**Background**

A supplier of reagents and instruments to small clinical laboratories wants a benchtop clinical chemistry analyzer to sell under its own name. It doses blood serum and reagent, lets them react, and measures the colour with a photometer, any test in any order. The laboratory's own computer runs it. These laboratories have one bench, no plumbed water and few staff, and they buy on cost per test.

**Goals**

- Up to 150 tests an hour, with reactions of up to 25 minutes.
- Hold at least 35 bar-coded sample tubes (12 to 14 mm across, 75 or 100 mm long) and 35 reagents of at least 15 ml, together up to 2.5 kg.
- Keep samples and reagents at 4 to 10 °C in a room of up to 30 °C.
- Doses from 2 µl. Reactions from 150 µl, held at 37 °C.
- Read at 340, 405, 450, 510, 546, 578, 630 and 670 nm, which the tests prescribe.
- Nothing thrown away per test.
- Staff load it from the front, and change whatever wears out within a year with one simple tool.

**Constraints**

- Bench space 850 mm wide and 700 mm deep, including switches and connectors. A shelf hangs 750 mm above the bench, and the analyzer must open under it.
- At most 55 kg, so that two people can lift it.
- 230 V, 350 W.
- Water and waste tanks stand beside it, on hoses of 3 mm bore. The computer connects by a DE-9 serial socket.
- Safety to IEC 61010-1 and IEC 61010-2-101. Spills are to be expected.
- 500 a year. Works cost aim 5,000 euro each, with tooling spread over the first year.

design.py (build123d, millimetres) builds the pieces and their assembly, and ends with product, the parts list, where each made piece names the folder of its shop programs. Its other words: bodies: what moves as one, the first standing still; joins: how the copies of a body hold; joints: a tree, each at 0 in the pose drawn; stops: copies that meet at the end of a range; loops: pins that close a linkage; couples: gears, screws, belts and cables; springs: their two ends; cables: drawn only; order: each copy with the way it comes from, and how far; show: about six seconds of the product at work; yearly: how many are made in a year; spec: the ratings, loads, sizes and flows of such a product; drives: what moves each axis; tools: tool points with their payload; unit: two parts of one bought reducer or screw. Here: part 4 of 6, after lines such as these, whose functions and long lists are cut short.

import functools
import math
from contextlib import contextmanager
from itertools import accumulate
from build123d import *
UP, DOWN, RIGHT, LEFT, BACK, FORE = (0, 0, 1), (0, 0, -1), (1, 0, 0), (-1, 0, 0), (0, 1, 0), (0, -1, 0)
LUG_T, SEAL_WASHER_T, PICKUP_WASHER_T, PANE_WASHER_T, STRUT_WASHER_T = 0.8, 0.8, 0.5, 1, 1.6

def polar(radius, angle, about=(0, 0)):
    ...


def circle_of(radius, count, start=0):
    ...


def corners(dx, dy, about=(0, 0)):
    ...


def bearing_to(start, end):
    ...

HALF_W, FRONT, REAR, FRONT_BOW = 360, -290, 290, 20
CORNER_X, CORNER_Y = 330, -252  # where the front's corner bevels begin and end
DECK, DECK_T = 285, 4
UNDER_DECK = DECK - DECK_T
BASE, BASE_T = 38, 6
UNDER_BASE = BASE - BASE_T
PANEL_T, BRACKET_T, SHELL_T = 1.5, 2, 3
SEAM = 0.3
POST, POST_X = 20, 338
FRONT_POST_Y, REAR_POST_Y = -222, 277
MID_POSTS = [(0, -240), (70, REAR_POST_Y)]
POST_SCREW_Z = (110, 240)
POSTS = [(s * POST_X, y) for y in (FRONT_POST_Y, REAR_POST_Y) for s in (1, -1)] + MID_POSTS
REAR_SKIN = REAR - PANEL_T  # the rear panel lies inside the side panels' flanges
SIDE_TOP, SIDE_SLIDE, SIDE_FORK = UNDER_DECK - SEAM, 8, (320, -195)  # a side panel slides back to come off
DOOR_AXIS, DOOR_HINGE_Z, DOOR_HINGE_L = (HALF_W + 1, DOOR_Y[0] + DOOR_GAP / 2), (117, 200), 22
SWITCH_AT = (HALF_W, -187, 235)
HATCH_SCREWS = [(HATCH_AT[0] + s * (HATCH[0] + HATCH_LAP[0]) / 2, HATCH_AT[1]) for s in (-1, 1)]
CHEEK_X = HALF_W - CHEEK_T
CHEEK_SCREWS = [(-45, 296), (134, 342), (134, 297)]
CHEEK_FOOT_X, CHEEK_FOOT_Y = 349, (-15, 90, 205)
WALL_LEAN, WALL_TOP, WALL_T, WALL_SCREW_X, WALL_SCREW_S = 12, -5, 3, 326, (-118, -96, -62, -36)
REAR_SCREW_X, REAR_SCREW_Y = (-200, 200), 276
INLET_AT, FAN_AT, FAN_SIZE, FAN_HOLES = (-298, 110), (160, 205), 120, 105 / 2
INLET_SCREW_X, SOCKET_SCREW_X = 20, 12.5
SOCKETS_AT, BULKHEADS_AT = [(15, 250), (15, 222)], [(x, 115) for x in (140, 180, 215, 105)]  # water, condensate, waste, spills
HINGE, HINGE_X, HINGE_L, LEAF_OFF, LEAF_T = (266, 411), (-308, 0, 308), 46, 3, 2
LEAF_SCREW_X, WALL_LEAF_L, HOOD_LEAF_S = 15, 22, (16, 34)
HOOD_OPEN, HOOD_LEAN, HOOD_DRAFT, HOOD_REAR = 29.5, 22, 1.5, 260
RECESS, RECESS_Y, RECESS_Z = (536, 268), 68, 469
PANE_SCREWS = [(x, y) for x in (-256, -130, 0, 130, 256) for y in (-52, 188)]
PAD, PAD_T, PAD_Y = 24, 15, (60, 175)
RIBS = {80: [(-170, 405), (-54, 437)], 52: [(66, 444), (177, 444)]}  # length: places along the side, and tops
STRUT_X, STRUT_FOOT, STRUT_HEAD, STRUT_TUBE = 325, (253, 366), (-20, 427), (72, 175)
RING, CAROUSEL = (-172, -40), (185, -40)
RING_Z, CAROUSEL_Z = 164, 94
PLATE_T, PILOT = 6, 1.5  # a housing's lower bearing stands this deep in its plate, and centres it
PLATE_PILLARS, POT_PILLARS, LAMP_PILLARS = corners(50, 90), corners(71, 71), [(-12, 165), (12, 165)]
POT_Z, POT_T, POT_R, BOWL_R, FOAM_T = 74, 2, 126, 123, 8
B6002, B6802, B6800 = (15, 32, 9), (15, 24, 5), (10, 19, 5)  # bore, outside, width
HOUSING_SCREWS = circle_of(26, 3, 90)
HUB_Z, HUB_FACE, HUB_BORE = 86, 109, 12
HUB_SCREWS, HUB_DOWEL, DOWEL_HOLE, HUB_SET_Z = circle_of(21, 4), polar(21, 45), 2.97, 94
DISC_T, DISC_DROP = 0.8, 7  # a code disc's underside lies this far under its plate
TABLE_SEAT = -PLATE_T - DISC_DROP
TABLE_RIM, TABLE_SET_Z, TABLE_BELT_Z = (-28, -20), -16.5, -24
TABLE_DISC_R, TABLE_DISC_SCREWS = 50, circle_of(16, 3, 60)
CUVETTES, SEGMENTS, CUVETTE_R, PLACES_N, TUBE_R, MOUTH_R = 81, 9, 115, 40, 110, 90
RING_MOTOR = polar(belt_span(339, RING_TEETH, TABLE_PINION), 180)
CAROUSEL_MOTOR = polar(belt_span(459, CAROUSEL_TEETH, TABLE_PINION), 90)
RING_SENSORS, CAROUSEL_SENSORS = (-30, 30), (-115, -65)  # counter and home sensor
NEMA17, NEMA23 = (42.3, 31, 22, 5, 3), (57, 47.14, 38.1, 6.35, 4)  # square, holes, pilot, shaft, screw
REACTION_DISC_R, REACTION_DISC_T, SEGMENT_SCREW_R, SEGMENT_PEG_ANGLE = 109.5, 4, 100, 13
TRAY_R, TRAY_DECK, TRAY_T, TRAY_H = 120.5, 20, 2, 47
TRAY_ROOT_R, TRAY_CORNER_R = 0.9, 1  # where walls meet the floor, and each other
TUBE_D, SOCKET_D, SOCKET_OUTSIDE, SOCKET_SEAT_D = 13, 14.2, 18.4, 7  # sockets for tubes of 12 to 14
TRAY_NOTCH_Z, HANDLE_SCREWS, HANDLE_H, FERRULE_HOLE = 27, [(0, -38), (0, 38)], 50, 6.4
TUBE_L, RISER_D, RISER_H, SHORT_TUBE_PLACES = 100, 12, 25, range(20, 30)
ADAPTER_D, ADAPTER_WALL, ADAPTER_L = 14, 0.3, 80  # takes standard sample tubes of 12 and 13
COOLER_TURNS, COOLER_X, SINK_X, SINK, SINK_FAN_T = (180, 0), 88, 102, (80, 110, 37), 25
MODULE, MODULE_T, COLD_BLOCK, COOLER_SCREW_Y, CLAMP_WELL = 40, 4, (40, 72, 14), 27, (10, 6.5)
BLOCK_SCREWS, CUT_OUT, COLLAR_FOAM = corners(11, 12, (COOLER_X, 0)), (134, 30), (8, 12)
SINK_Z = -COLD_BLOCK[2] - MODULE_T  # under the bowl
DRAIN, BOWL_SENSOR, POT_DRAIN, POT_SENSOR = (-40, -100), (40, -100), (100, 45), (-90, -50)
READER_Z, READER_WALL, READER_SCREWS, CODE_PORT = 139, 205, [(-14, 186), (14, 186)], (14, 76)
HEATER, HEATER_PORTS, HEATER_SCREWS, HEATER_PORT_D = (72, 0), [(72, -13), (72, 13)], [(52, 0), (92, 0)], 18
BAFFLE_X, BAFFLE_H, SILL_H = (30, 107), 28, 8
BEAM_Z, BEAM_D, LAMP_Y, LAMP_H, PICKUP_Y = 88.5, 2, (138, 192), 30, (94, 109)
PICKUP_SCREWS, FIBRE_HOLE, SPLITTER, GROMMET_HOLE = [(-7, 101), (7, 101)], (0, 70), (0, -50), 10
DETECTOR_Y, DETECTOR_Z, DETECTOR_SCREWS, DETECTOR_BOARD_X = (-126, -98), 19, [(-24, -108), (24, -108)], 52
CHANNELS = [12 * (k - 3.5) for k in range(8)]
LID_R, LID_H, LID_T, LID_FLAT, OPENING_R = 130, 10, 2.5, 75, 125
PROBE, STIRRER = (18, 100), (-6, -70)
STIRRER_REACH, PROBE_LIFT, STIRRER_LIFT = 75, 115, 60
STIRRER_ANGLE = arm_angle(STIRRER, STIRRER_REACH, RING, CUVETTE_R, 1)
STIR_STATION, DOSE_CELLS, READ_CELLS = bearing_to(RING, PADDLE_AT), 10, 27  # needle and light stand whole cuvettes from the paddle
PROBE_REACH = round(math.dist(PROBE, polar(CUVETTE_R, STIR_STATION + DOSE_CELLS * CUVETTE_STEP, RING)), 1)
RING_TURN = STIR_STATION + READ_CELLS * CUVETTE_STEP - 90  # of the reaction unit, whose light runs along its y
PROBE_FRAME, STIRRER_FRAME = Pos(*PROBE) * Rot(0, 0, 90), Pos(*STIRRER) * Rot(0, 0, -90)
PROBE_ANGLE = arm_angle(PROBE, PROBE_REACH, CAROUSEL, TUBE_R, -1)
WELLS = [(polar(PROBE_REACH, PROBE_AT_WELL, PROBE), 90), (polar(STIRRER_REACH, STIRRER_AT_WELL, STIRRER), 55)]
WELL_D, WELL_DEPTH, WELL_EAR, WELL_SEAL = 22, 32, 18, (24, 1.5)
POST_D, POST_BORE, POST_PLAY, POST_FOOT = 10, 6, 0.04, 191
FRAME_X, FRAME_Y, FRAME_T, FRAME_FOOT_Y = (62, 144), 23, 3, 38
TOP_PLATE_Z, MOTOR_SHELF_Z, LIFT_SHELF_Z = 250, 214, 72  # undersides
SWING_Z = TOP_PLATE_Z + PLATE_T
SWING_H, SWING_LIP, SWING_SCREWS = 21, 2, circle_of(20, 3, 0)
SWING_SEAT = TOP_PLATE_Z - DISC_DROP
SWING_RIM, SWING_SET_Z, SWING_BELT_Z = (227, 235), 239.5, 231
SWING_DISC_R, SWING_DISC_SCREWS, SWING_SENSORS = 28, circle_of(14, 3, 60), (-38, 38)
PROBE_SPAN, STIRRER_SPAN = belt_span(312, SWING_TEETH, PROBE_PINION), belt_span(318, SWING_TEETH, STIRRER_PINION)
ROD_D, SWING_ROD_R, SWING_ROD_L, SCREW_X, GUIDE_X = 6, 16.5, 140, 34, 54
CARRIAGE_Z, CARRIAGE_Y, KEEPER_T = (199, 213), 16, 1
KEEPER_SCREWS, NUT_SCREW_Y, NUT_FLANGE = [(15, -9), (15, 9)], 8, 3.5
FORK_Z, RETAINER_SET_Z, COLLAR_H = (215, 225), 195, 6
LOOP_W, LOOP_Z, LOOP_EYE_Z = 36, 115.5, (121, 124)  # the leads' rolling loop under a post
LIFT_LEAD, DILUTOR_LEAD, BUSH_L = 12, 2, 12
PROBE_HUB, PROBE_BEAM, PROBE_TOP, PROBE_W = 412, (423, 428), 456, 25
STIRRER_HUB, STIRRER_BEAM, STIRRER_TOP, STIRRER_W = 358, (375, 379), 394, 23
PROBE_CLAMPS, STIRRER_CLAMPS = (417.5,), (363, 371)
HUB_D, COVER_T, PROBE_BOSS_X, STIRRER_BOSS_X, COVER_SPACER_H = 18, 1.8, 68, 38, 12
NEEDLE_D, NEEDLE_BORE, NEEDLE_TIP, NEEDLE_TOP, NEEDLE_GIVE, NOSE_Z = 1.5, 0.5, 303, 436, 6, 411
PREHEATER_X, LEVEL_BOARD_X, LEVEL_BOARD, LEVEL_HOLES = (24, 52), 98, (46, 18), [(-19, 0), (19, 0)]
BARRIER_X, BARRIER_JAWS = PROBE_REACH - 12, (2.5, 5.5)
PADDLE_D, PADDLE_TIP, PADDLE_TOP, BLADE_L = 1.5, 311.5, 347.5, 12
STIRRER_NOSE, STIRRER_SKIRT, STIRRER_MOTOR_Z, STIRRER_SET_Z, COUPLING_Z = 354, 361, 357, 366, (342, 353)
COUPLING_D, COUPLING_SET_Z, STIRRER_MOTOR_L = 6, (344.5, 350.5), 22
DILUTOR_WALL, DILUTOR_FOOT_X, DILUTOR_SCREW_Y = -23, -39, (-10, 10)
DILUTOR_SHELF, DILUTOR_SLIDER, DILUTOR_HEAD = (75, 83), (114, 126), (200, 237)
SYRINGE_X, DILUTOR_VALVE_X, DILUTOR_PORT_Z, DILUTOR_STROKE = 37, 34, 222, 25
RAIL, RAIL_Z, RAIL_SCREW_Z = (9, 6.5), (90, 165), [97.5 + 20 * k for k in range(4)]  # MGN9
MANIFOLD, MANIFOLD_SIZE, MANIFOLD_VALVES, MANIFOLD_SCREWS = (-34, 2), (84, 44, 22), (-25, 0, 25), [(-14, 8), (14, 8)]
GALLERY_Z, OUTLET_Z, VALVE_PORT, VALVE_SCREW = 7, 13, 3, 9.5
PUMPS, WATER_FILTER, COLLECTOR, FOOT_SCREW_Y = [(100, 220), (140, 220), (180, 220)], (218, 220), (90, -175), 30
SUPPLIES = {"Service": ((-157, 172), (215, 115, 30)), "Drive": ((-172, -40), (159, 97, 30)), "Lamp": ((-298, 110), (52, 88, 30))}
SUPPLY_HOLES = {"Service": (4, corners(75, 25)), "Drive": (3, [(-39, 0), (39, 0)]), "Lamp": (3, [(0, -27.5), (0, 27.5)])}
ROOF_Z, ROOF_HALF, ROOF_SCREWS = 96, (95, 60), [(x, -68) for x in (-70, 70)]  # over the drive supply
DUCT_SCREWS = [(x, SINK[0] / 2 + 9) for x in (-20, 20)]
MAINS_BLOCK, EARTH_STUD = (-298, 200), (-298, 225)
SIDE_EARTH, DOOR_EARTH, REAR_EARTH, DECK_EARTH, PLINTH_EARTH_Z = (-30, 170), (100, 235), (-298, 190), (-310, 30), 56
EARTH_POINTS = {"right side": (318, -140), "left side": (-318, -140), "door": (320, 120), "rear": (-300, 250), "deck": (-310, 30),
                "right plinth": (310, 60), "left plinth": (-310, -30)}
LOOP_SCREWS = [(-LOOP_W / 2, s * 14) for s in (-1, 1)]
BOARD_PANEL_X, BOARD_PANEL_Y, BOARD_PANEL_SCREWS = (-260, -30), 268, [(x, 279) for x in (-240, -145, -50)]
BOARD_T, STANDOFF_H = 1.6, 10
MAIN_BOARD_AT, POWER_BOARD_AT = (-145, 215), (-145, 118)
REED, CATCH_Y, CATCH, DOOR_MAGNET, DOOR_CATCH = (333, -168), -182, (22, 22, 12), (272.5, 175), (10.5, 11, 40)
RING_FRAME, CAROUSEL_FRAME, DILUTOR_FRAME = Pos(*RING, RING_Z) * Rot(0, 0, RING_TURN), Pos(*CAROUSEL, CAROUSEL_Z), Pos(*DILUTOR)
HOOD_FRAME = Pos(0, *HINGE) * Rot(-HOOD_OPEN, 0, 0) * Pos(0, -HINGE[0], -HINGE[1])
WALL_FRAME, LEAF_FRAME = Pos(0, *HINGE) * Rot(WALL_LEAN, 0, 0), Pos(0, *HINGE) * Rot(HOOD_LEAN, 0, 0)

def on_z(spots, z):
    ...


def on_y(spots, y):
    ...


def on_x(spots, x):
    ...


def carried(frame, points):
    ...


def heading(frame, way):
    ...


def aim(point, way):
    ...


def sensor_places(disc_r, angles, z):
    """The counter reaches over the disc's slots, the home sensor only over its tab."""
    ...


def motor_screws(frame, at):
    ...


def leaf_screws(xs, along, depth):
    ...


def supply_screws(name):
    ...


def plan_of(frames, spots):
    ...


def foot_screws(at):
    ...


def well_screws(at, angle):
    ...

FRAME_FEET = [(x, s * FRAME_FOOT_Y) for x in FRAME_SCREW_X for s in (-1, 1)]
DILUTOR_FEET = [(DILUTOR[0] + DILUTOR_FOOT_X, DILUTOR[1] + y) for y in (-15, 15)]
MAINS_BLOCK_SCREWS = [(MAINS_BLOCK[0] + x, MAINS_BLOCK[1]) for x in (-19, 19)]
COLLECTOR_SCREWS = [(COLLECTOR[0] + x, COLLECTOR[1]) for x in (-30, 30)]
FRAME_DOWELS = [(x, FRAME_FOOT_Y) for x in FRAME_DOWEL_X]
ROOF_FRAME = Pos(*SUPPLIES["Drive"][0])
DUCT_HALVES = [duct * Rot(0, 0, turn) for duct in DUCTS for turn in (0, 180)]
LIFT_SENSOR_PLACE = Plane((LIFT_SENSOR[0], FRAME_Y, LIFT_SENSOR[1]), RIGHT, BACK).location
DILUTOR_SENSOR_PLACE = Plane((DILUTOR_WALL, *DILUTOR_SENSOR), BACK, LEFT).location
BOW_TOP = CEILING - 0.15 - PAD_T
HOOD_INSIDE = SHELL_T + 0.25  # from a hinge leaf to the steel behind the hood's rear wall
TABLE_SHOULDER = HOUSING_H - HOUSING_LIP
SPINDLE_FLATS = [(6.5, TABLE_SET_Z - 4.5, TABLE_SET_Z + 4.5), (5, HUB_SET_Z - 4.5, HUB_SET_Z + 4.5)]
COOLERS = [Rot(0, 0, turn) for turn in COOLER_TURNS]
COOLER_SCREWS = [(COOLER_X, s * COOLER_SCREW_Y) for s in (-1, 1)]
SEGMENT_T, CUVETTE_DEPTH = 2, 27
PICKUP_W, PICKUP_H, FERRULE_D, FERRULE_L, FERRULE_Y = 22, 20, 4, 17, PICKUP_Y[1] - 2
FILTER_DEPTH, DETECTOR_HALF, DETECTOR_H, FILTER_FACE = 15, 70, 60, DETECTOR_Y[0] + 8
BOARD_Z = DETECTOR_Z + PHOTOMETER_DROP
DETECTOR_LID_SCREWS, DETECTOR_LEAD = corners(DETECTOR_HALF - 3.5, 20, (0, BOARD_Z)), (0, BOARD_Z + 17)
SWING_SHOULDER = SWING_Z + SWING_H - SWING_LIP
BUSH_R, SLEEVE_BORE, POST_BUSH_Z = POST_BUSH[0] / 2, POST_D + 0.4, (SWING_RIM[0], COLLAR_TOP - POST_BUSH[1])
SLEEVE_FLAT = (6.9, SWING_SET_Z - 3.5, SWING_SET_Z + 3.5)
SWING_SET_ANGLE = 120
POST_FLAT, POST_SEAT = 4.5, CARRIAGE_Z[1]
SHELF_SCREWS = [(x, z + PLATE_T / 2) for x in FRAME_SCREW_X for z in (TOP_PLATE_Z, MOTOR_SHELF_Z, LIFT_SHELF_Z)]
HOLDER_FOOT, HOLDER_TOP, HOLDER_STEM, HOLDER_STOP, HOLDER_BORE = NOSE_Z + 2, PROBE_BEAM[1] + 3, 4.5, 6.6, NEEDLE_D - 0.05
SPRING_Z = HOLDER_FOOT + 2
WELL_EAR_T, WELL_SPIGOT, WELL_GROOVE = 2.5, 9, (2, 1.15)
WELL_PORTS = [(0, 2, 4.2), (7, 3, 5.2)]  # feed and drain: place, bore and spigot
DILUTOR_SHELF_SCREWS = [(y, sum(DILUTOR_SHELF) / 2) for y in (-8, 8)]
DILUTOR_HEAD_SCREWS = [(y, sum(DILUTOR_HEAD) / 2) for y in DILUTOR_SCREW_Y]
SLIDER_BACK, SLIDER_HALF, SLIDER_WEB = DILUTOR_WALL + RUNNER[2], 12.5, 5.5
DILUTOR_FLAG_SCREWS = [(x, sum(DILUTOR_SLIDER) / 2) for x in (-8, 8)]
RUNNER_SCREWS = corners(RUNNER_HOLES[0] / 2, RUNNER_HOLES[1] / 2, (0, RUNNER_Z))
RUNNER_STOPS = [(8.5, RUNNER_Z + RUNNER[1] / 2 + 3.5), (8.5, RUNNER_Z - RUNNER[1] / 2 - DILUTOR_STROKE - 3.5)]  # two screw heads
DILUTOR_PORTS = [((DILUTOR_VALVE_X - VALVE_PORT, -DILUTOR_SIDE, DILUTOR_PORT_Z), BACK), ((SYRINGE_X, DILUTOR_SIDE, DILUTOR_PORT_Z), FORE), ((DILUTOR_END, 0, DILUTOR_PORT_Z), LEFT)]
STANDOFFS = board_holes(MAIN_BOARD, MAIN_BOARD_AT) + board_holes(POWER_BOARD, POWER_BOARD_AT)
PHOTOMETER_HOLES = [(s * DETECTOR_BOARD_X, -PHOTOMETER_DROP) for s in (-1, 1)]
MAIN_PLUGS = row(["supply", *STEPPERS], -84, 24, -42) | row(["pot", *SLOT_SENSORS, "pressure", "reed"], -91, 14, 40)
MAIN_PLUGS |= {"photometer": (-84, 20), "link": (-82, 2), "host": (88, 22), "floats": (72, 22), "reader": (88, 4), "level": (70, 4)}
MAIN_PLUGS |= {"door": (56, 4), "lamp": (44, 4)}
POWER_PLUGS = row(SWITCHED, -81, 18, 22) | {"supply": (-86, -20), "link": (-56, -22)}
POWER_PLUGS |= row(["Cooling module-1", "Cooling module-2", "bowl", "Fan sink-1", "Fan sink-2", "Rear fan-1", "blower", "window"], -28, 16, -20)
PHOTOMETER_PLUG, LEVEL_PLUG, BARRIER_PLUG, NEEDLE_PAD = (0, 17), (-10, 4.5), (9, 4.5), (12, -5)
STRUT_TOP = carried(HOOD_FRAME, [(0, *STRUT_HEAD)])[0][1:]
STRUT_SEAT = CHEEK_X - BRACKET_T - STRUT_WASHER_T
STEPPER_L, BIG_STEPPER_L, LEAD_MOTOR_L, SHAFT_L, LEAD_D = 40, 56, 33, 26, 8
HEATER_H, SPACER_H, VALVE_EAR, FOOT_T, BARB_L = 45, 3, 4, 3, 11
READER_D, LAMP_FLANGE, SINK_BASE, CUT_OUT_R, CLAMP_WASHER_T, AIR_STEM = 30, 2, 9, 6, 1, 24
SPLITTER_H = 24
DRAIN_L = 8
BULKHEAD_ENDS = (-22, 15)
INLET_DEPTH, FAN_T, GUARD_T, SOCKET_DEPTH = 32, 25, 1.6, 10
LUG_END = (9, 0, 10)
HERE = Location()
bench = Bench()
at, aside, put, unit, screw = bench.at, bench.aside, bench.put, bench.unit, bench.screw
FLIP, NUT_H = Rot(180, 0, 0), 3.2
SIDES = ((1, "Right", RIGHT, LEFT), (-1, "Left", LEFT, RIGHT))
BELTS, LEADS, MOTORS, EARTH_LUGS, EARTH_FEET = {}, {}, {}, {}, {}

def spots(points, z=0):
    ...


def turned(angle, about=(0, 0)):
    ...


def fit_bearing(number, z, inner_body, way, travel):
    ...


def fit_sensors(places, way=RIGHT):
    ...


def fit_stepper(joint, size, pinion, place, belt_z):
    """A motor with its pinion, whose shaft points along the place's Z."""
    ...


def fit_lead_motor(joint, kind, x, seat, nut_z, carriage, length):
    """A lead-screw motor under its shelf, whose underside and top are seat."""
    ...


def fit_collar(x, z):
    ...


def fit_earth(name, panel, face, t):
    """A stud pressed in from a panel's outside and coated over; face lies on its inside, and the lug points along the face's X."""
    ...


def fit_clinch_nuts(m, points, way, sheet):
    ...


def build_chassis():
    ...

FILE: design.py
def build_services():
    for name, (place, _) in SUPPLIES.items():
        put(f"{name} supply", Pos(*place, BASE))
        screw(f"Cap screw M{SUPPLY_HOLES[name][0]}x10", on_z(supply_screws(name), UNDER_BASE), UP)
    put("Mains block", Pos(*MAINS_BLOCK, BASE))
    screw("Cap screw M3x8", on_z(MAINS_BLOCK_SCREWS, BASE + FOOT_T), DOWN)
    screw("Cap screw M4x16", [(*EARTH_STUD, UNDER_BASE)], UP)
    put("Nut M4", Pos(*EARTH_STUD, BASE), travel=15)
    EARTH_FEET["mains"] = put("Earth lug", Pos(*EARTH_STUD, BASE + NUT_H), travel=15)
    put("Lock nut M4", Pos(*EARTH_STUD, BASE + NUT_H + LUG_T), travel=15)
    put("Pump", *spots(PUMPS, BASE))
    put("Water filter", Pos(*WATER_FILTER, BASE))
    put("Drain collector", Pos(*COLLECTOR, BASE))
    screw("Cap screw M4x8", on_z([p for unit_at in (*PUMPS, WATER_FILTER) for p in foot_screws(unit_at)] + COLLECTOR_SCREWS, BASE + FOOT_T), DOWN)
    length, width, height = MANIFOLD_SIZE
    with at(Pos(*MANIFOLD, BASE)):
        with aside("manifold"):
            put("Manifold")
            put("Valve", *[Pos(x, 0, height) for x in MANIFOLD_VALVES])
            screw("Cap screw M3x10", [(x + s * VALVE_SCREW, 0, height + VALVE_EAR) for x in MANIFOLD_VALVES for s in (-1, 1)], DOWN)
            for name, x in zip(("Jet barb", "Jet barb", "Barb"), MANIFOLD_VALVES):  # to the two wells, and to the dilutor
                screw(name, [(x, width / 2, OUTLET_Z)], FORE, 15)
            screw("Barb", [(length / 2, -VALVE_PORT, GALLERY_Z)], LEFT, 15)
            screw("Port plug", [(-length / 2, -VALVE_PORT, GALLERY_Z)], RIGHT, 15)
        screw("Cap screw M4x16", on_z(MANIFOLD_SCREWS, -BASE_T), UP)
    put("Drip roof", ROOF_FRAME)
    put("Duct half", *DUCT_HALVES)
    screw("Button screw M4x6", on_z(plan_of([ROOF_FRAME], ROOF_SCREWS) + plan_of(DUCT_HALVES, DUCT_SCREWS), BASE + PANEL_T), DOWN)


def build_table(name, phase, pillar, stepper, motor_at, sensors):
    """Spindle unit, belt drive and pillars."""
    title, size = name.capitalize(), 17 if stepper is NEMA17 else 23
    with aside(f"{name} spindle", UP, 60):
        with aside(f"{name} shaft"):  # the upper bearing is pressed on by its inner ring; seats k5, housing H7
            spindle = put("Spindle", Rot(0, 0, phase), body=name)
            bench.joins.append([spindle, fit_bearing(6002, TABLE_SHOULDER - B6002[2], name, DOWN, 120), "press"])
        put("Spindle housing", travel=130)
        put("Spindle spacer", way=DOWN, travel=120)
        fit_bearing(6002, -PILOT, name, DOWN, 40)
    screw("Cap screw M4x12", on_z(HOUSING_SCREWS, 6), DOWN)
    put("Insulating pillar", *spots(POT_PILLARS))
    screw("Cap screw M4x16", on_z(POT_PILLARS, -PLATE_T), UP)
    with at(Rot(0, 0, phase), name):
        with aside(f"{name} pulley", DOWN, 50):
            wheel = put(f"{title} pulley")
            put(f"{title} code disc", Pos(0, 0, TABLE_SEAT), travel=20)
            screw("Cap screw M3x6", on_z(TABLE_DISC_SCREWS, TABLE_SEAT + DISC_T), DOWN)
        screw("Set screw M4x10", [(SPINDLE_FLATS[0][0] + 10, 0, TABLE_SET_Z)], LEFT, 20)
    fit_sensors(sensor_places(TABLE_DISC_R, sensors, -PLATE_T))
    pinion = fit_stepper(name, size, f"{title} pinion", Pos(*motor_at) * FLIP * Rot(0, 0, 180), -TABLE_BELT_Z)
    screw(f"Cap screw M{stepper[4]}x{2 * stepper[4] + 4}", on_z(motor_screws(stepper, motor_at), -PLATE_T), UP)
    BELTS[name] = pinion, wheel, put(f"{title} belt", Pos(0, 0, TABLE_BELT_Z) * Rot(0, 0, bearing_to((0, 0), motor_at)), way="wound")
    put(pillar, *spots(PLATE_PILLARS, BASE - bench.frame.position.Z), way=DOWN)
    screw("Button screw M4x12", on_z(PLATE_PILLARS, 0), DOWN)


def fit_jacket(name, pot):
    put(f"{name} floor foam", way=DOWN, travel=80, glue=pot)
    put(f"{name} wall foam", way=UP, travel=130, glue=pot)


def fit_sealed_screws(points, z):
    put("Seal washer", *spots(points, z), travel=10)
    screw("Bowl screw M4x12", on_z(points, z + SEAL_WASHER_T), DOWN)


def fit_floor(pot, drain, sensor, sensor_at):
    """What bowl and pot have alike: a seal round the housing, a drain and a thermistor."""
    put("Bowl seal", travel=10, snap=pot)
    put("Bowl drain", aim((*drain, POT_T), DOWN), travel=25)
    put("Drain nut", aim((*drain, 0), DOWN), way=DOWN, travel=20)
    screw(sensor, [(*sensor_at, 0)], UP, AIR_STEM + 2)
    put("Seal washer", Pos(*sensor_at, POT_T), travel=AIR_STEM)
    put("Nut M4", Pos(*sensor_at, POT_T + SEAL_WASHER_T), travel=AIR_STEM)


def fit_cooler(name):
    """Paste lies on the module's faces; the spring washers keep 800 N on each screw, warm or cold."""
    with aside(name, DOWN, 30):
        sink = put("Fan sink", Pos(SINK_X, 0, SINK_Z))
        screw("Cut-out", [(*CUT_OUT, SINK_Z)], DOWN, 10)
        put("Cooler collar", travel=20, glue=sink)
        put("Cooling module", Pos(COOLER_X, 0, SINK_Z), travel=20)
        put("Cold block", travel=20)
        put("Clamp washer", *spots(COOLER_SCREWS, -CLAMP_WELL[1]), travel=10)
        screw("Cooler screw M4x20", on_z(COOLER_SCREWS, CLAMP_WASHER_T - CLAMP_WELL[1]), DOWN)
    fit_sealed_screws(BLOCK_SCREWS, POT_T)


def fit_hub(name, phase):
    with at(Rot(0, 0, phase), name):
        with aside(f"{name} hub", UP, 120):
            hub = put("Table hub")
            put("Dowel", Pos(*HUB_DOWEL, HUB_FACE - 6), travel=15, press=hub)
        put("Set screw M4x8", aim((SPINDLE_FLATS[1][0] + 8, 0, HUB_SET_Z), RIGHT), way=[(28, 0, 0), (0, 0, 120)])

NEEDLE_AT = polar(PROBE_REACH, PROBE_ANGLE, PROBE)
CAROUSEL_PHASE, RING_PHASE = bearing_to(CAROUSEL, NEEDLE_AT), STIR_STATION - RING_TURN
PHOTOMETER_PLACE = Plane((0, FILTER_FACE - SPACER_H - BOARD_T, BOARD_Z), LEFT, BACK).location


def build_ring():
    with at(RING_FRAME):
        with aside("reaction unit"):
            put("Ring plate")
            put("Fibre splitter", Pos(*SPLITTER))
            with aside("detector"):
                detector = put("Detector block")
                put("Filter", *[aim((x, FILTER_FACE + FILTER_DEPTH, DETECTOR_Z), FORE) for x in CHANNELS], way=FORE, travel=25, glue=detector)
                put("Grommet", aim(on_y([DETECTOR_LEAD], DETECTOR_Y[1] - POT_T)[0], BACK), way=BACK, travel=10, snap=detector)
                put("Board spacer", *[aim((s * DETECTOR_BOARD_X, FILTER_FACE, DETECTOR_Z), FORE) for s in (-1, 1)], way=FORE, travel=10)
                put("Photometer board", PHOTOMETER_PLACE, way=FORE, travel=20)
                screw("Cap screw M3x10", carried(PHOTOMETER_PLACE, on_z(PHOTOMETER_HOLES, 0)), BACK)
                put("Detector lid", way=FORE, travel=20)
                screw("Cap screw M3x6", on_y(DETECTOR_LID_SCREWS, DETECTOR_Y[0] - PANEL_T), BACK)
            screw("Cap screw M4x12", on_z(DETECTOR_SCREWS + [SPLITTER], -PLATE_T), UP)
            build_table("ring", RING_PHASE, "Tall pillar", NEMA17, RING_MOTOR, RING_SENSORS)
            with at(Pos(0, 0, POT_Z)), aside("pot", UP, 120):
                pot = put("Reaction pot")
                fit_floor(pot, POT_DRAIN, "Air thermistor", POT_SENSOR)
                put("Grommet", Pos(*FIBRE_HOLE), travel=10, snap=pot)
                put("Fibre pickup", Pos(0, 0, -POT_Z))
                put("Pickup washer", *spots(PICKUP_SCREWS, -PICKUP_WASHER_T), way=DOWN, travel=10)
                screw("Cap screw M3x8", on_z(PICKUP_SCREWS, -PICKUP_WASHER_T), UP)
                put("Fibre ferrule", aim((0, FERRULE_Y, BEAM_Z - POT_Z), FORE), way=FORE, travel=20)
                screw("Set screw M3x5", [(0, PICKUP_SCREWS[0][1], BEAM_Z - POT_Z + FERRULE_D / 2 + 5)], DOWN)
                put("Air heater", way=DOWN)
                put("Air guide")  # on a bead of silicone
                screw("Cap screw M3x35", on_z(HEATER_SCREWS, POT_T + BAFFLE_H), DOWN)
                fit_jacket("Pot", pot)
            fit_sealed_screws(POT_PILLARS, POT_Z + POT_T)
            fit_hub("ring", RING_PHASE)
            put("Lamp pillar", *spots(LAMP_PILLARS))
            screw("Cap screw M4x16", on_z(LAMP_PILLARS, -PLATE_T), UP)
            with aside("lamp house"):
                house = put("Lamp house")
                put("Lens", aim((0, LAMP_Y[0] + 1, BEAM_Z), BACK), way=FORE, travel=10, glue=house)
                put("Lamp", Plane((0, LAMP_Y[1], BEAM_Z), RIGHT, BACK).location, way=BACK, travel=40)
                screw("Thumb screw M3x6", [(x, LAMP_Y[1] + LAMP_FLANGE, BEAM_Z) for x, _ in LAMP_PILLARS], FORE)
            screw("Cap screw M4x40", on_z(LAMP_PILLARS, POT_Z + LAMP_H), DOWN)
            with at(Rot(0, 0, RING_PHASE) * Pos(0, 0, HUB_FACE), "ring"):
                put("Reaction disc")
                screw("Button screw M4x10", on_z(HUB_SCREWS, REACTION_DISC_T), DOWN)
        screw("Button screw M4x12", on_z(PLATE_PILLARS, UNDER_BASE - RING_Z), UP)


def build_carousel():
    with at(CAROUSEL_FRAME):
        with aside("cooled unit"):
            put("Carousel plate")
            build_table("carousel", CAROUSEL_PHASE, "Short pillar", NEMA23, CAROUSEL_MOTOR, CAROUSEL_SENSORS)
            with at(Pos(0, 0, POT_Z)), aside("bowl", UP, 140):
                bowl = put("Cold bowl")
                put("Port glass", way=BACK, travel=10, glue=bowl)
                fit_floor(bowl, DRAIN, "Thermistor", BOWL_SENSOR)
                fit_jacket("Bowl", bowl)
                for cooler, side in zip(COOLERS, ("left", "right")):
                    with at(cooler):
                        fit_cooler(f"{side} cooler")
            fit_sealed_screws(POT_PILLARS, POT_Z + POT_T)
            fit_hub("carousel", CAROUSEL_PHASE)
            put("Reader bracket", way=BACK)
            screw("Cap screw M4x8", on_z(READER_SCREWS, BRACKET_T), DOWN)
            put("Barcode reader", Pos(0, READER_WALL, READER_Z))
            screw("Cap screw M3x6", [(x, READER_WALL + BRACKET_T, READER_Z) for x, _ in READER_SCREWS], FORE)
        screw("Button screw M4x12", on_z(PLATE_PILLARS, UNDER_BASE - CAROUSEL_Z), UP)


def build_arm_drive(name, frame, angle, fork_turn, lift, span):
    """The post points at angle; its fork and the guide rod stand fork_turn further round.

    The belt is tensioned through the top plate. It passes over the lift rod's end and under the post, once the retainer is
    loose, the carriage is run down and the arm's leads are unplugged. The fork's slot is greased.
    """
    title, carriage, sleeve, arm = name.capitalize(), f"{name} carriage", f"{name} sleeve", f"{name} arm"
    aimed = Rot(0, 0, angle - frame.orientation.Z)
    forked, middle = aimed * Rot(0, 0, fork_turn), (sum(FRAME_X) / 2, 0)
    (z0, z1), swing_screws = CARRIAGE_Z, on_z(motor_screws(NEMA17, (span, 0)), MOTOR_SHELF_Z + PLATE_T)

    def shelf_screws(underside):
        for turn in (0, 180):
            with at(turned(turn, middle)):
                screw("Cap screw M3x8", [(x, FRAME_Y + FRAME_T, z) for x, z in SHELF_SCREWS if z == underside + PLATE_T / 2], FORE)

    with at(frame):
        put("Dowel", *spots(FRAME_DOWELS, UNDER_BASE), travel=15, press="Base plate-1")
        put("Loop guide")
        screw("Cap screw M4x8", on_z(LOOP_SCREWS, BASE + FOOT_T), DOWN)
        with aside(f"{name} drive"):
            shelf = put("Lift shelf")
            fit_lead_motor(f"{name} lift", "Lift", SCREW_X, (LIFT_SHELF_Z, LIFT_SHELF_Z + PLATE_T), z0, carriage, 10)
            put("Lift rod", Pos(GUIDE_X, 0, LIFT_SHELF_Z), travel=20, press=shelf)
            fit_collar(GUIDE_X, z0 - lift - COLLAR_H)
            with at(body=carriage):
                with aside(carriage, UP, 80):
                    slider = put("Carriage")
                    put("Bush", Pos(GUIDE_X, 0, z1 - BUSH_L), travel=20, press=slider)
                    fit_bearing(6800, z1 - B6800[2], arm, UP, 15)
                    put("Keeper", travel=30)
                    screw("Cap screw M3x6", on_z(KEEPER_SCREWS, z1 + KEEPER_T), DOWN)
                screw("Cap screw M3x20", [(SCREW_X, s * NUT_SCREW_Y, z1 + KEEPER_T) for s in (-1, 1)], DOWN)
            with at(body=arm), aside(f"{name} post", UP, 40):
                post = put(f"{title} post", aimed)
                put("Cable bush", aim((0, 0, POST_FOOT), DOWN), way=DOWN, travel=10, press=post)
                with at(forked):
                    put("Fork", way=DOWN, travel=50)
                    screw("Set screw M4x5", [(-POST_FLAT - 5, 0, sum(FORK_Z) / 2)], RIGHT)
            with at(forked, arm):
                put("Post retainer", way=DOWN, travel=30)
                screw("Set screw M3x4", [(-POST_FLAT - 4, 0, RETAINER_SET_Z)], RIGHT)
            with aside(f"{name} side", RIGHT, 130):
                put("Side plate")
                fit_sensors([LIFT_SENSOR_PLACE], DOWN)
            put("Side plate", turned(180, middle), way=FORE)
            shelf_screws(LIFT_SHELF_Z)
            with aside(f"{name} motor shelf", UP, 100):
                put("Motor shelf")
                pinion = fit_stepper(f"{name} swing", 17, f"{title} pinion", Pos(span, 0, MOTOR_SHELF_Z), SWING_BELT_Z - MOTOR_SHELF_Z)
                screw("Cap screw M3x10", swing_screws[::3], DOWN)
            shelf_screws(MOTOR_SHELF_Z)
            with aside(f"{name} top", UP, 340):
                put("Top plate")
                with aside(f"{name} swing bearings", UP, 40):
                    with aside(f"{name} sleeve"):  # all is pressed while the bare sleeve stands on the anvil
                        with at(forked, sleeve):
                            hollow = put("Swing sleeve", Rot(0, 0, SWING_SET_ANGLE))
                            for z, way in zip(POST_BUSH_Z, (DOWN, UP)):
                                put("Post bush", Pos(0, 0, z), way=way, travel=15, press=hollow)
                        bench.joins.append([hollow, fit_bearing(6802, SWING_SHOULDER - B6802[2], sleeve, DOWN, 60), "press"])
                    with at(Pos(0, 0, SWING_Z)):
                        put("Swing housing", travel=50)
                        put("Swing spacer", way=DOWN, travel=50)
                        fit_bearing(6802, -PILOT, sleeve, DOWN, 40)
                screw("Cap screw M3x10", on_z(SWING_SCREWS, SWING_Z + 4), DOWN)
                with at(forked, sleeve):
                    with aside(f"{name} pulley", DOWN, 40):
                        wheel = put("Swing pulley")
                        put("Guide rod", Pos(SWING_ROD_R, 0, SWING_SEAT - SWING_ROD_L), way=DOWN, travel=25, press=wheel)
                        put("Swing code disc", Pos(0, 0, SWING_SEAT), travel=20)
                        screw("Cap screw M3x6", on_z(SWING_DISC_SCREWS, SWING_SEAT + DISC_T), DOWN)
                    with at(Rot(0, 0, SWING_SET_ANGLE)):
                        screw("Set screw M4x10", [(SLEEVE_FLAT[0] + 10, 0, SWING_SET_Z)], LEFT, 20)
                fit_sensors(sensor_places(SWING_DISC_R, SWING_SENSORS, TOP_PLATE_Z))
            shelf_screws(TOP_PLATE_Z)
            BELTS[f"{name} swing"] = pinion, wheel, put(f"{title} belt", Pos(0, 0, SWING_BELT_Z), way="wound")
            screw("Cap screw M3x10", swing_screws[1:3], DOWN, 50)
        screw("Cap screw M4x8", on_z(FRAME_FEET, BASE + FRAME_T), DOWN)


def build_dilutor():
    """The nut's and the plunger's screws are tightened last, so that both follow the rail."""
    (z0, z1), wall, moving = DILUTOR_SLIDER, DILUTOR_WALL - FRAME_T, "dilutor slider"
    with at(DILUTOR_FRAME), aside("dilutor"):
        put("Dilutor bracket")
        unit([("Dilutor rail", None), ("Dilutor runner", moving)], Pos(DILUTOR_WALL, 0), RIGHT, 20)
        screw("Cap screw M4x8", [(wall, 0, z) for z in RAIL_SCREW_Z], RIGHT)
        screw("Cap screw M4x6", on_x(RUNNER_STOPS, DILUTOR_WALL), LEFT)
        with at(body=moving):
            with aside("slider", RIGHT, 40):
                put("Dilutor slider")
                put("Dilutor flag", way=BACK)
                screw("Cap screw M3x6", on_y(DILUTOR_FLAG_SCREWS, SLIDER_HALF + KEEPER_T), FORE)
            screw("Cap screw M3x8", on_x(RUNNER_SCREWS, SLIDER_BACK + SLIDER_WEB), LEFT)
        fit_sensors([DILUTOR_SENSOR_PLACE])
        with aside("dilutor motor", DOWN, 130):
            put("Dilutor shelf")
            fit_lead_motor("dilutor", "Dilutor", 0, DILUTOR_SHELF, z0, moving, 12)
        screw("Cap screw M4x10", on_x(DILUTOR_SHELF_SCREWS, wall), RIGHT)
        with at(body=moving):
            screw("Cap screw M3x16", [(0, s * NUT_SCREW_Y, z1) for s in (-1, 1)], DOWN)
        with aside("dilutor head", UP, 120):
            put("Dilutor head")
            put("Valve", Pos(DILUTOR_VALVE_X, 0, DILUTOR_HEAD[1]) * Rot(0, 0, 90))
            screw("Cap screw M3x10", [(DILUTOR_VALVE_X, s * VALVE_SCREW, DILUTOR_HEAD[1] + VALVE_EAR) for s in (-1, 1)], DOWN)
            for name, (point, way) in zip(("Barb", "Tube fitting", "Pressure sensor"), DILUTOR_PORTS):
                screw(name, [point], way, 15)
            unit([("Syringe barrel", None), ("Syringe plunger", moving)], Pos(SYRINGE_X, 0, DILUTOR_HEAD[0]), DOWN, 15)
        screw("Cap screw M4x12", on_x(DILUTOR_HEAD_SCREWS, wall), RIGHT)
        with at(body=moving):
            screw("Cap screw M3x16", [(SYRINGE_X, 0, z0)], UP)
    screw("Cap screw M4x8", on_z(DILUTOR_FEET, BASE + FRAME_T), DOWN)


BOARD_FACE = BOARD_PANEL_Y + PANEL_T - STANDOFF_H
MAIN_PLACE, POWER_PLACE = (Plane((x, BOARD_FACE, z), RIGHT, FORE).location for x, z in (MAIN_BOARD_AT, POWER_BOARD_AT))


def build_boards():
    with aside("boards"):
        panel = put("Board panel")
        put("Standoff", *[aim(p, FORE) for p in on_y(STANDOFFS, BOARD_PANEL_Y + PANEL_T)], way=BACK, travel=15, press=panel)
        put("Main board", MAIN_PLACE, way=FORE)
        put("Power board", POWER_PLACE, way=FORE)
        screw("Cap screw M3x6", on_y(STANDOFFS, BOARD_FACE - BOARD_T), BACK)
    screw("Button screw M4x6", on_z(BOARD_PANEL_SCREWS, BASE + PANEL_T), DOWN)


def build_deck():
    for name, place in EARTH_POINTS.items():
        EARTH_FEET[name] = put("Earth lug", Pos(*place, BASE) * Rot(0, 0, 90), travel=15)
    screw("Cap screw M4x6", on_z(EARTH_POINTS.values(), BASE + LUG_T), DOWN)
    with aside("deck", UP, 200):
        deck = put("Deck")
        fit_clinch_nuts(4, [(s * CHEEK_FOOT_X, y, UNDER_DECK) for s in (-1, 1) for y in CHEEK_FOOT_Y], DOWN, deck)
        fit_earth("deck", deck, Plane((*DECK_EARTH, UNDER_DECK), BACK, DOWN), DECK_T)
        for name, (place, angle) in zip(("probe", "stirrer"), WELLS):
            with at(Pos(*place, UNDER_DECK) * Rot(0, 0, angle)), aside(f"{name} well", DOWN, 20):
                put("Wash well")
                put("Well seal", Pos(0, 0, WELL_SEAL[1] / 2 - WELL_GROOVE[1]), travel=10)
        screw("Cap screw M3x6", on_z([p for well in WELLS for p in well_screws(*well)], UNDER_DECK - WELL_EAR_T), UP)
        put("Reed switch", Pos(*REED, UNDER_DECK), way=DOWN, glue=deck)
    screw("Countersunk screw M4x12", on_z(POSTS, DECK), DOWN)


def build_panels():
    with aside("front", FORE, 120):
        front = put("Front panel")
        for place in (HERE, Pos(0, 0, sum(POST_SCREW_Z)) * Rot(0, 180, 0)):
            put("Front bracket", place, way=BACK, glue=front)
    for s, way in ((1, LEFT), (-1, RIGHT)):
        screw("Button screw M4x10", [(s * (POST_X + POST / 2 + BRACKET_T), FRONT_POST_Y, z) for z in POST_SCREW_Z], way)
    put("Door magnet", Pos(POST_X + POST / 2, *DOOR_MAGNET), way=RIGHT, glue="Frame post-3")
    inside, fan_screws = REAR_SKIN - PANEL_T, corners(FAN_HOLES, FAN_HOLES, FAN_AT)
    with aside("rear", BACK):
        panel = put("Rear panel")
        inlet_screws = [(INLET_AT[0] + s * INLET_SCREW_X, INLET_AT[1]) for s in (-1, 1)]
        fit_clinch_nuts(3, on_y(inlet_screws, inside), FORE, panel)
        fit_earth("rear", panel, Plane((REAR_EARTH[0], inside, REAR_EARTH[1]), DOWN, FORE), PANEL_T)
        put("Mains inlet", Plane((INLET_AT[0], REAR_SKIN, INLET_AT[1]), LEFT, BACK).location, way=BACK, travel=40)
        screw("Button screw M3x8", on_y(inlet_screws, REAR_SKIN + 3), FORE)
        for name, y in (("Rear fan", inside), ("Fan guard", inside - FAN_T)):
            put(name, Plane((FAN_AT[0], y, FAN_AT[1]), RIGHT, FORE).location, way=FORE)
        screw("Button screw M4x35", on_y(fan_screws, REAR_SKIN), FORE)
        put("Lock nut M4", *[aim(p, FORE) for p in on_y(fan_screws, inside - FAN_T - GUARD_T)], way=FORE, travel=15)
        put("Serial socket", *[Plane(p, RIGHT, FORE).location for p in on_y(SOCKETS_AT, inside)], way=FORE)
        screw("Button screw M3x6", [(x + s * SOCKET_SCREW_X, REAR_SKIN, z) for x, z in SOCKETS_AT for s in (-1, 1)], FORE)
        screw("Bulkhead", on_y(BULKHEADS_AT, REAR_SKIN), FORE, 30)
        put("Bulkhead nut", *[aim(p, FORE) for p in on_y(BULKHEADS_AT, inside)], way=FORE, travel=30)
    screw("Button screw M4x10", [(MID_POSTS[1][0], REAR_SKIN, z) for z in POST_SCREW_Z], FORE)
    screw("Button screw M4x6", [(x, REAR_SCREW_Y, UNDER_BASE - PANEL_T) for x in REAR_SCREW_X], UP)
    for s, name, _, inward in SIDES:
        with aside(f"{name.lower()} side", [(0, SIDE_SLIDE, 0), (s * 100, 0, 0)]):
            panel = put(f"{name} side panel")
            fit_earth(f"{name.lower()} side", panel, Plane((s * (HALF_W - PANEL_T), *SIDE_EARTH), DOWN, inward), PANEL_T)
            if s > 0:
                put("Rocker switch", Plane(SWITCH_AT, UP, RIGHT).location, way=RIGHT, travel=30, snap=panel)
                door = put("Service door", way=RIGHT, body="door")
                for z in DOOR_HINGE_Z:
                    fixed, moving = unit([("Panel leaf", None), ("Door leaf", "door")], Plane((*DOOR_AXIS, z), UP, BACK).location, LEFT, 20)
                    bench.joins += [[fixed, panel, "weld"], [moving, door, "weld"]]
                with at(body="door"):
                    fit_earth("door", door, Plane((HALF_W - PANEL_T, *DOOR_EARTH), DOWN, LEFT), PANEL_T)
            else:
                fit_clinch_nuts(4, on_x(HATCH_SCREWS, PANEL_T - HALF_W), RIGHT, panel)
                put("Lamp hatch", way=LEFT, travel=20)
                screw("Button screw M4x8", on_x(HATCH_SCREWS, -HALF_W - SHELL_T), RIGHT)
        screw("Button screw M4x10", [(s * POST_X, REAR, z) for z in POST_SCREW_Z], FORE)


def load_tables():
    with at(RING_FRAME * Rot(0, 0, RING_PHASE) * Pos(0, 0, HUB_FACE + REACTION_DISC_T), "ring"):
        for k in range(SEGMENTS):
            put("Cuvette segment", Rot(0, 0, 360 * k / SEGMENTS), travel=50)
        screw("Thumb screw M3x6", on_z(circle_of(SEGMENT_SCREW_R, SEGMENTS), SEGMENT_T), DOWN)
    with at(CAROUSEL_FRAME * Rot(0, 0, CAROUSEL_PHASE) * Pos(0, 0, HUB_FACE - TRAY_DECK), "carousel"):
        with aside("tray", UP, 130):
            tray = put("Tray")
            put("Tray handle", Pos(0, 0, TRAY_DECK + TRAY_T))
            screw("Bowl screw M4x12", on_z(HANDLE_SCREWS, TRAY_DECK), UP)
            put("Thumb screw M4x8", *spots(HUB_SCREWS[::2], TRAY_DECK + TRAY_T), travel=12, press=tray)
        put("Reagent bottle", *[Rot(0, 0, 360 * (k + 0.5) / PLACES_N) * Pos(0, 0, TRAY_T) for k in range(PLACES_N)], travel=130, rests=tray)
        sunk = (TUBE_D - math.sqrt(TUBE_D**2 - SOCKET_SEAT_D**2)) / 2
        on_fillet = TRAY_ROOT_R - math.sqrt(TRAY_ROOT_R**2 - (TRAY_ROOT_R - (SOCKET_D - ADAPTER_D) / 2) ** 2)
        for k, socket in enumerate(circle_of(TUBE_R, PLACES_N)):
            if k in SHORT_TUBE_PLACES:
                riser = put("Tube riser", Pos(*socket, TRAY_T), travel=130, rests=tray)
                put("Tube adapter", Pos(*socket, TRAY_T + on_fillet), travel=130, rests=tray)
                put("Short tube", Pos(*socket, TRAY_T + RISER_H - sunk), travel=130, rests=riser)
            else:
                put("Sample tube", Pos(*socket, TRAY_T - sunk), travel=130, rests=tray)
    for name, centre in (("Ring", RING), ("Carousel", CAROUSEL)):
        with at(Pos(*centre, DECK)), aside(f"{name.lower()} lid", UP, 40):
            cover = put(f"{name} lid", rests="Deck-1")
            put("Lid grip", Pos(0, 0, LID_H), travel=20, glue=cover)


PROBE_ARM, STIRRER_ARM = Pos(*PROBE) * Rot(0, 0, PROBE_ANGLE), Pos(*STIRRER) * Rot(0, 0, STIRRER_ANGLE)
LEVEL_PLACE = Pos(LEVEL_BOARD_X, 0, PROBE_BEAM[1] + SPACER_H)


def build_heads():
    z0, z1 = PROBE_BEAM
    with at(PROBE_ARM, "probe arm"):
        with aside("probe head", UP, 150):
            beam = put("Probe beam")
            put("Cable bush", Pos(0, 0, z1), travel=10, press=beam)
            with at(Pos(PROBE_REACH, 0)):
                put("Needle spring", Pos(0, 0, SPRING_Z), way=DOWN, travel=20)
                with at(body="needle"), aside("needle", DOWN, 40):
                    needle = put("Needle")
                    put("Needle collar", travel=30, weld=needle)
                    put("Needle holder", travel=30, press=needle)  # the fit only steadies it; the spring seats it on the collar
                put("Probe nose", way=DOWN, travel=130)
            put("Preheater", Pos(0, 0, z1))
            screw("Button screw M3x10", [(x, 0, z0) for x in PREHEATER_X], UP)
            put("Collision barrier", Pos(BARRIER_X, 0, z1))
            screw("Cap screw M3x6", [(BARRIER_X, 0, z1 + 2)], DOWN)
            with at(LEVEL_PLACE):
                put("Board spacer", *spots(LEVEL_HOLES, -SPACER_H))
                put("Level board")
                screw("Cap screw M3x8", on_z(LEVEL_HOLES, BOARD_T), DOWN)
            put("Cover spacer", Pos(PROBE_BOSS_X, 0, z1))
            put("Probe cover")
            screw("Tapping screw 2.9x25", [(PROBE_BOSS_X, 0, z0)], UP)
        screw("Cap screw M3x6", [(-POST_FLAT - 6, 0, z) for z in PROBE_CLAMPS], RIGHT)
    with at(STIRRER_ARM, "stirrer arm"):
        with aside("stirrer head", UP, 100):
            beam = put("Stirrer beam")
            put("Cable bush", Pos(0, 0, STIRRER_BEAM[1]), travel=10, press=beam)
            with at(Pos(STIRRER_REACH, 0)):
                MOTORS["paddle"] = unit([("Stirrer motor", None), ("Stirrer rotor", "paddle")], Pos(0, 0, STIRRER_MOTOR_Z), UP, 40)
                screw("Set screw M3x3", [(HUB_D / 2, 0, STIRRER_SET_Z)], LEFT)
                with at(body="paddle"):
                    for name, z in zip(("Paddle coupling", "Paddle"), COUPLING_SET_Z[::-1]):
                        put(name, way=DOWN, travel=20)
                        screw("Set screw M2x2", [(PADDLE_D / 2 + 2, 0, z)], LEFT)
            put("Stirrer cover")
            screw("Tapping screw 2.9x13", [(STIRRER_BOSS_X, 0, STIRRER_BEAM[0])], UP)
        screw("Cap screw M3x6", [(-POST_FLAT - 6, 0, z) for z in STIRRER_CLAMPS], RIGHT)


STRUT_WAY = tuple((Vector(0, *STRUT_TOP) - Vector(0, *STRUT_FOOT)).normalized())


def on_hood_side(side, y, z):
    return Pos(side * (HALF_W - SHELL_T - 0.08), y, DECK) * Rot(0, 0, 90 - 90 * side) * Rot(0, -HOOD_DRAFT, 0) * Pos(0, 0, z - DECK)


def back_hinge(steel, x):
    with at(LEAF_FRAME):
        fit_clinch_nuts(4, leaf_screws([x], HOOD_LEAF_S, -HOOD_INSIDE - BRACKET_T), FORE, steel)


def build_hood():
    for s, name, _, _ in SIDES:
        with aside(f"{name.lower()} cheek plate"):
            plate = put(f"{name} cheek plate")
            with at(WALL_FRAME):
                fit_clinch_nuts(4, [(s * WALL_SCREW_X, -LEAF_OFF - WALL_T - BRACKET_T, z) for z in WALL_SCREW_S], FORE, plate)
        screw("Button screw M4x8", [(s * CHEEK_FOOT_X, y, DECK + BRACKET_T) for y in CHEEK_FOOT_Y], DOWN)
    with aside("rear wall", heading(WALL_FRAME, BACK), 100):
        wall = put("Rear wall", WALL_FRAME)
        for x in HINGE_X:
            fixed, _ = unit([("Wall leaf", None, WALL_FRAME), ("Hood leaf", "hood", HOOD_FRAME * LEAF_FRAME)], Pos(x, 0), BACK, 30)
            bench.joins.append([fixed, wall, "weld"])
    with at(WALL_FRAME):
        screw("Button screw M4x8", [(s * WALL_SCREW_X, -LEAF_OFF, z) for s in (-1, 1) for z in WALL_SCREW_S], FORE)
    with at(HOOD_FRAME, "hood"):
        with aside("hood", heading(LEAF_FRAME, UP), 200):
            hood = put("Hood")
            put("Window", travel=20)
            put("Pane washer", *spots(PANE_SCREWS, RECESS_Z - SHELL_T - PANE_WASHER_T), way=DOWN, travel=10)
            screw("Button screw M3x10", on_z(PANE_SCREWS, RECESS_Z - SHELL_T - PANE_WASHER_T), UP)
            for s, name, _, inward in SIDES:
                for (length, places), size in zip(RIBS.items(), ("Long", "Short")):
                    put(f"{size} hood rib", *[on_hood_side(s, y, z) for y, z in places], way=inward, travel=20, glue=hood)
                put("Hood pad", *[Pos(s * HINGE_X[2], y, BOW_TOP) for y in PAD_Y], way=DOWN, glue=hood)
                with aside(f"{name.lower()} bow", DOWN, 200):
                    back_hinge(put(f"{name} hood bow"), s * HINGE_X[2])
                screw("Tapping screw 3.5x13", [(s * HINGE_X[2], y, BOW_TOP - BRACKET_T) for y in PAD_Y], UP)
            put("Hood magnet", Pos(HALF_W - SHELL_T - 0.1, CATCH_Y, DECK + SEAM), way=LEFT, travel=20, glue=hood)
            with aside("hood bar", FORE, 30):
                back_hinge(put("Hood bar", LEAF_FRAME), HINGE_X[1])
        with at(LEAF_FRAME):
            screw("Button screw M4x10", leaf_screws(HINGE_X, HOOD_LEAF_S, LEAF_T), FORE)
    for s, name, outward, inward in SIDES:
        strut, eyes = f"{name.lower()} strut", (("frame", STRUT_FOOT), ("hood", STRUT_TOP))
        for body, place in eyes:
            put("Strut washer", aim((s * STRUT_SEAT, *place), outward), way=inward, travel=10, body=body)
        unit([("Strut rod", f"{strut} rod"), ("Strut tube", f"{strut} tube")], Plane((s * STRUT_X, *STRUT_FOOT), outward, STRUT_WAY).location, inward, 40)
        for body, place in eyes:
            with at(body=body):
                put("Strut nut", aim((s * CHEEK_X, *place), outward), way=outward if body == "frame" else heading(HOOD_FRAME, DOWN), travel=130)
                screw("Shoulder screw", [(s * STRUT_SEAT, *place)], outward, 40)
        put(f"{name} cheek", way=outward, travel=40)
        screw("Tapping screw 3.5x13", on_x(CHEEK_SCREWS, s * (CHEEK_X - BRACKET_T)), outward)


build_chassis()
build_services()
build_ring()
build_carousel()
build_arm_drive("probe", PROBE_FRAME, PROBE_ANGLE, 0, PROBE_LIFT, PROBE_SPAN)
build_arm_drive("stirrer", STIRRER_FRAME, STIRRER_ANGLE, 180, STIRRER_LIFT, STIRRER_SPAN)
build_dilutor()
build_boards()
build_deck()
build_panels()
load_tables()
build_heads()
build_hood()


def copies(name, piece):
    return [place * piece for place in bench.places[name]]


# ---------------------------------------------------------------- harness and tubing
BEND = 3.6  # bend radius, in diameters
LEAD, EARTH, HOSE, FIBRE = "black rubber", "#7fa832 plastic", "#e8ecef plastic", "#d9822b plastic"


def on(copy, point):
    name, number = copy.rsplit("-", 1)
    return carried(bench.places[name][int(number) - 1], [point])[0]


def main(plug):
    return on("Main board-1", (*MAIN_PLUGS[plug], BOARD_T))


def power(plug):
    return on("Power board-1", (*POWER_PLUGS[plug], BOARD_T))


def motor_plug(name):
    frame, length = (NEMA23, BIG_STEPPER_L) if name == "carousel" else (NEMA17, LEAD_MOTOR_L if name in LEADS else STEPPER_L)
    return on(MOTORS[name][0], (frame[0] / 2 + 6, 0, 4 - length))


def sensor_plug(number):
    return on(f"Slot sensor-{number}", (15, 0, -13))


def terminal(supply, y):
    length, _, height = SUPPLIES[supply][1]
    return on(f"{supply} supply-1", (6 - length / 2, y, height - 12))


def nipple(copy, port, way):
    return on(copy, tuple(Vector(port) + Vector(way) * BARB_L))


def barb(copy):
    return on(copy, (0, 0, BARB_L))


def lug(copy):
    return on(copy, LUG_END)


def union(number):
    return on(f"Bulkhead-{number}", (0, 0, BULKHEAD_ENDS[0]))


def spigot(well, port):
    return on(f"Wash well-{well}", (0, WELL_PORTS[port][0], -WELL_DEPTH - WELL_SPIGOT))

def floor_drain(number):
    return on(f"Bowl drain-{number}", (0, 0, DRAIN_L + BARB_L - 3))


def rounded(d, points, body="frame"):
    """Points and directions of a run through corners."""
    points = [Vector(p) for p in points]
    legs = [b - a for a, b in zip(points, points[1:])]
    room = [leg.length * (0.95 if k in (0, len(legs) - 1) else 0.49) for k, leg in enumerate(legs)]
    ways = [leg.normalized() for leg in legs]
    run = [(points[0], ways[0])]
    for k, corner in enumerate(points[1:-1]):
        reach = min(BEND * d, room[k], room[k + 1])
        run += [(corner - ways[k] * reach, ways[k]), (corner + ways[k + 1] * reach, ways[k + 1])]
    return [[body, [round(v, 2) for v in p], [round(v, 3) for v in way]] for p, way in (*run, (points[-1], ways[-1]))]


def cable(d, finish, start, words, end):
    """Each word moves the run along an axis: to its number, or level with the end. A start may be a run out of an arm."""
    before = start if isinstance(start, list) else []
    points = [list(before[-1][1] if before else start)]
    for word in words.split():
        k = "xyz".index(word[0])
        points.append([*points[-1][:k], float(word[1:] or end[k]), *points[-1][k + 1:]])
    return {"d": d, "finish": finish, "through": before[:-1] + rounded(d, [*points[:-1], end])}


def jumper(d, finish, frame, points, body="frame"):
    return {"d": d, "finish": finish, "through": rounded(d, carried(frame, points), body)}


def to_needle(d, finish, points):
    """A line in the probe's head whose last bend rises with the needle."""
    line = jumper(d, finish, PROBE_ARM, points, "probe arm")
    for point in line["through"][-3:]:
        point[0] = "needle"
    return line


def down_the_post(name, d, head):
    """From the head down the hollow post, round a loop that sinks half as far as the post, and up through the guide's eye."""
    (arm, frame), r = (PROBE_ARM, PROBE_FRAME) if name == "probe" else (STIRRER_ARM, STIRRER_FRAME), LOOP_W / 2
    foot = (*head[-1][:2], POST_FOOT - 2)
    u, v, _ = carried(frame.inverse() * arm, [foot])[0]
    loop = carried(frame, [(u, v, LOOP_Z), (-r, v, LOOP_Z - r - u), (-LOOP_W - u, v, LOOP_Z), (-LOOP_W - u, v, LOOP_EYE_Z[1])])
    ways = (DOWN, heading(frame, LEFT), UP, UP)
    return rounded(d, carried(arm, [*head, foot]), f"{name} arm") + [["frame", list(p), list(way)] for p, way in zip(loop, ways)]


BOARD_TOP, HEATER_Z = PROBE_BEAM[1] + SPACER_H + BOARD_T, PROBE_BEAM[1] + 9
LEVEL_X, LEVEL_Y = LEVEL_BOARD_X + LEVEL_PLUG[0], LEVEL_PLUG[1]
LEVEL_LEAD = down_the_post("probe", 2, [(LEVEL_X, LEVEL_Y, BOARD_TOP), (LEVEL_X, 5.5, 446), (50, 5.5, 446), (-0.7, 1.05, 446)])
PREHEATER_LEAD = down_the_post("probe", 2, [(PREHEATER_X[0] - 6, -4, HEATER_Z + 1), (-0.7, -1.05, HEATER_Z + 1)])
PROBE_TUBE = down_the_post("probe", 1.6, [(PREHEATER_X[0] - 6, 0, HEATER_Z), (1.1, 0, HEATER_Z)])
PADDLE_LEAD = down_the_post("stirrer", 2.5, [(STIRRER_REACH, 2, STIRRER_MOTOR_Z + STIRRER_MOTOR_L), (STIRRER_REACH, 3, 388), (STIRRER_BOSS_X, 5.5, 387), (0, 0.5, 389)])
HEAD_LINES = [
    to_needle(1.6, HOSE, [(PREHEATER_X[1] + 6, 0, HEATER_Z), (62, -2, HEATER_Z), (PROBE_BOSS_X, -6, 439), (100, -3, 442.5), (PROBE_REACH, 0, 442.5), (PROBE_REACH, 0, NEEDLE_TOP)]),
    jumper(1.5, LEAD, PROBE_ARM, [(LEVEL_BOARD_X + BARRIER_PLUG[0], 4.5, BOARD_TOP), (LEVEL_BOARD_X + BARRIER_PLUG[0], 4.5, 444), (BARRIER_X + 6, 4, 444), (BARRIER_X + 6, 4, PROBE_BEAM[1] + BARRIER_JAWS[1])], "probe arm"),
    to_needle(0.6, LEAD, [(LEVEL_BOARD_X + NEEDLE_PAD[0], -5, BOARD_TOP), (LEVEL_BOARD_X + NEEDLE_PAD[0], -5, 441), (PROBE_REACH + 1.5, -3, 441), (PROBE_REACH + 0.9, -0.5, HOLDER_TOP + 1)]),
]


def door_strap():
    """It hangs along the hinge line, so that the door only twists it."""
    top, foot = Vector(lug(EARTH_LUGS["door"])), Vector(lug(EARTH_FEET["door"]))
    hung = [("door", top, LEFT), ("door", top + Vector(-11, 0, -11), DOWN), ("frame", Vector(CORNER_X, top.Y, 100), DOWN)]
    hung += [("frame", foot + Vector(0, 0, 12), DOWN), ("frame", foot, DOWN)]
    return {"d": 3, "finish": EARTH, "through": [[body, list(p), list(way)] for body, p, way in hung]}


FIBRES = [jumper(3, FIBRE, RING_FRAME, [(0, FERRULE_Y - FERRULE_L, BEAM_Z), (*FIBRE_HOLE, BEAM_Z), (*FIBRE_HOLE, 45), (-28, 30, 45), (-28, -25, 45), (*SPLITTER, 45), (*SPLITTER, SPLITTER_H)])]
FIBRES += [jumper(2, FIBRE, RING_FRAME, [(0.6 * x, y, DETECTOR_Z) for y in (SPLITTER[1] - 8, -66)] + [(x, y, DETECTOR_Z) for y in (-88, DETECTOR_Y[1] - 4)]) for x in CHANNELS]
COOLER_LINK = [(COOLER_X + MODULE / 2, 0, 0), (CUT_OUT[0], 0, 0), (CUT_OUT[0], CUT_OUT[1] - CUT_OUT_R, 0)]
SINK_FAN_Z = -SINK[2] - SINK_FAN_T / 2
CABLES = HEAD_LINES + FIBRES + [
    # mains
    cable(6, LEAD, on("Mains inlet-1", (0, 0, -INLET_DEPTH)), "y152 x-252 y x z", on("Mains block-1", (-10, 0, 18))),
    cable(3, EARTH, on("Mains block-1", (0, 10, 12)), "y x-324 z74 x z", lug(EARTH_FEET["mains"])),
    cable(6, LEAD, on("Mains block-1", (10, 0, 18)), "z86 x-212 y x z", terminal("Service", -30)),
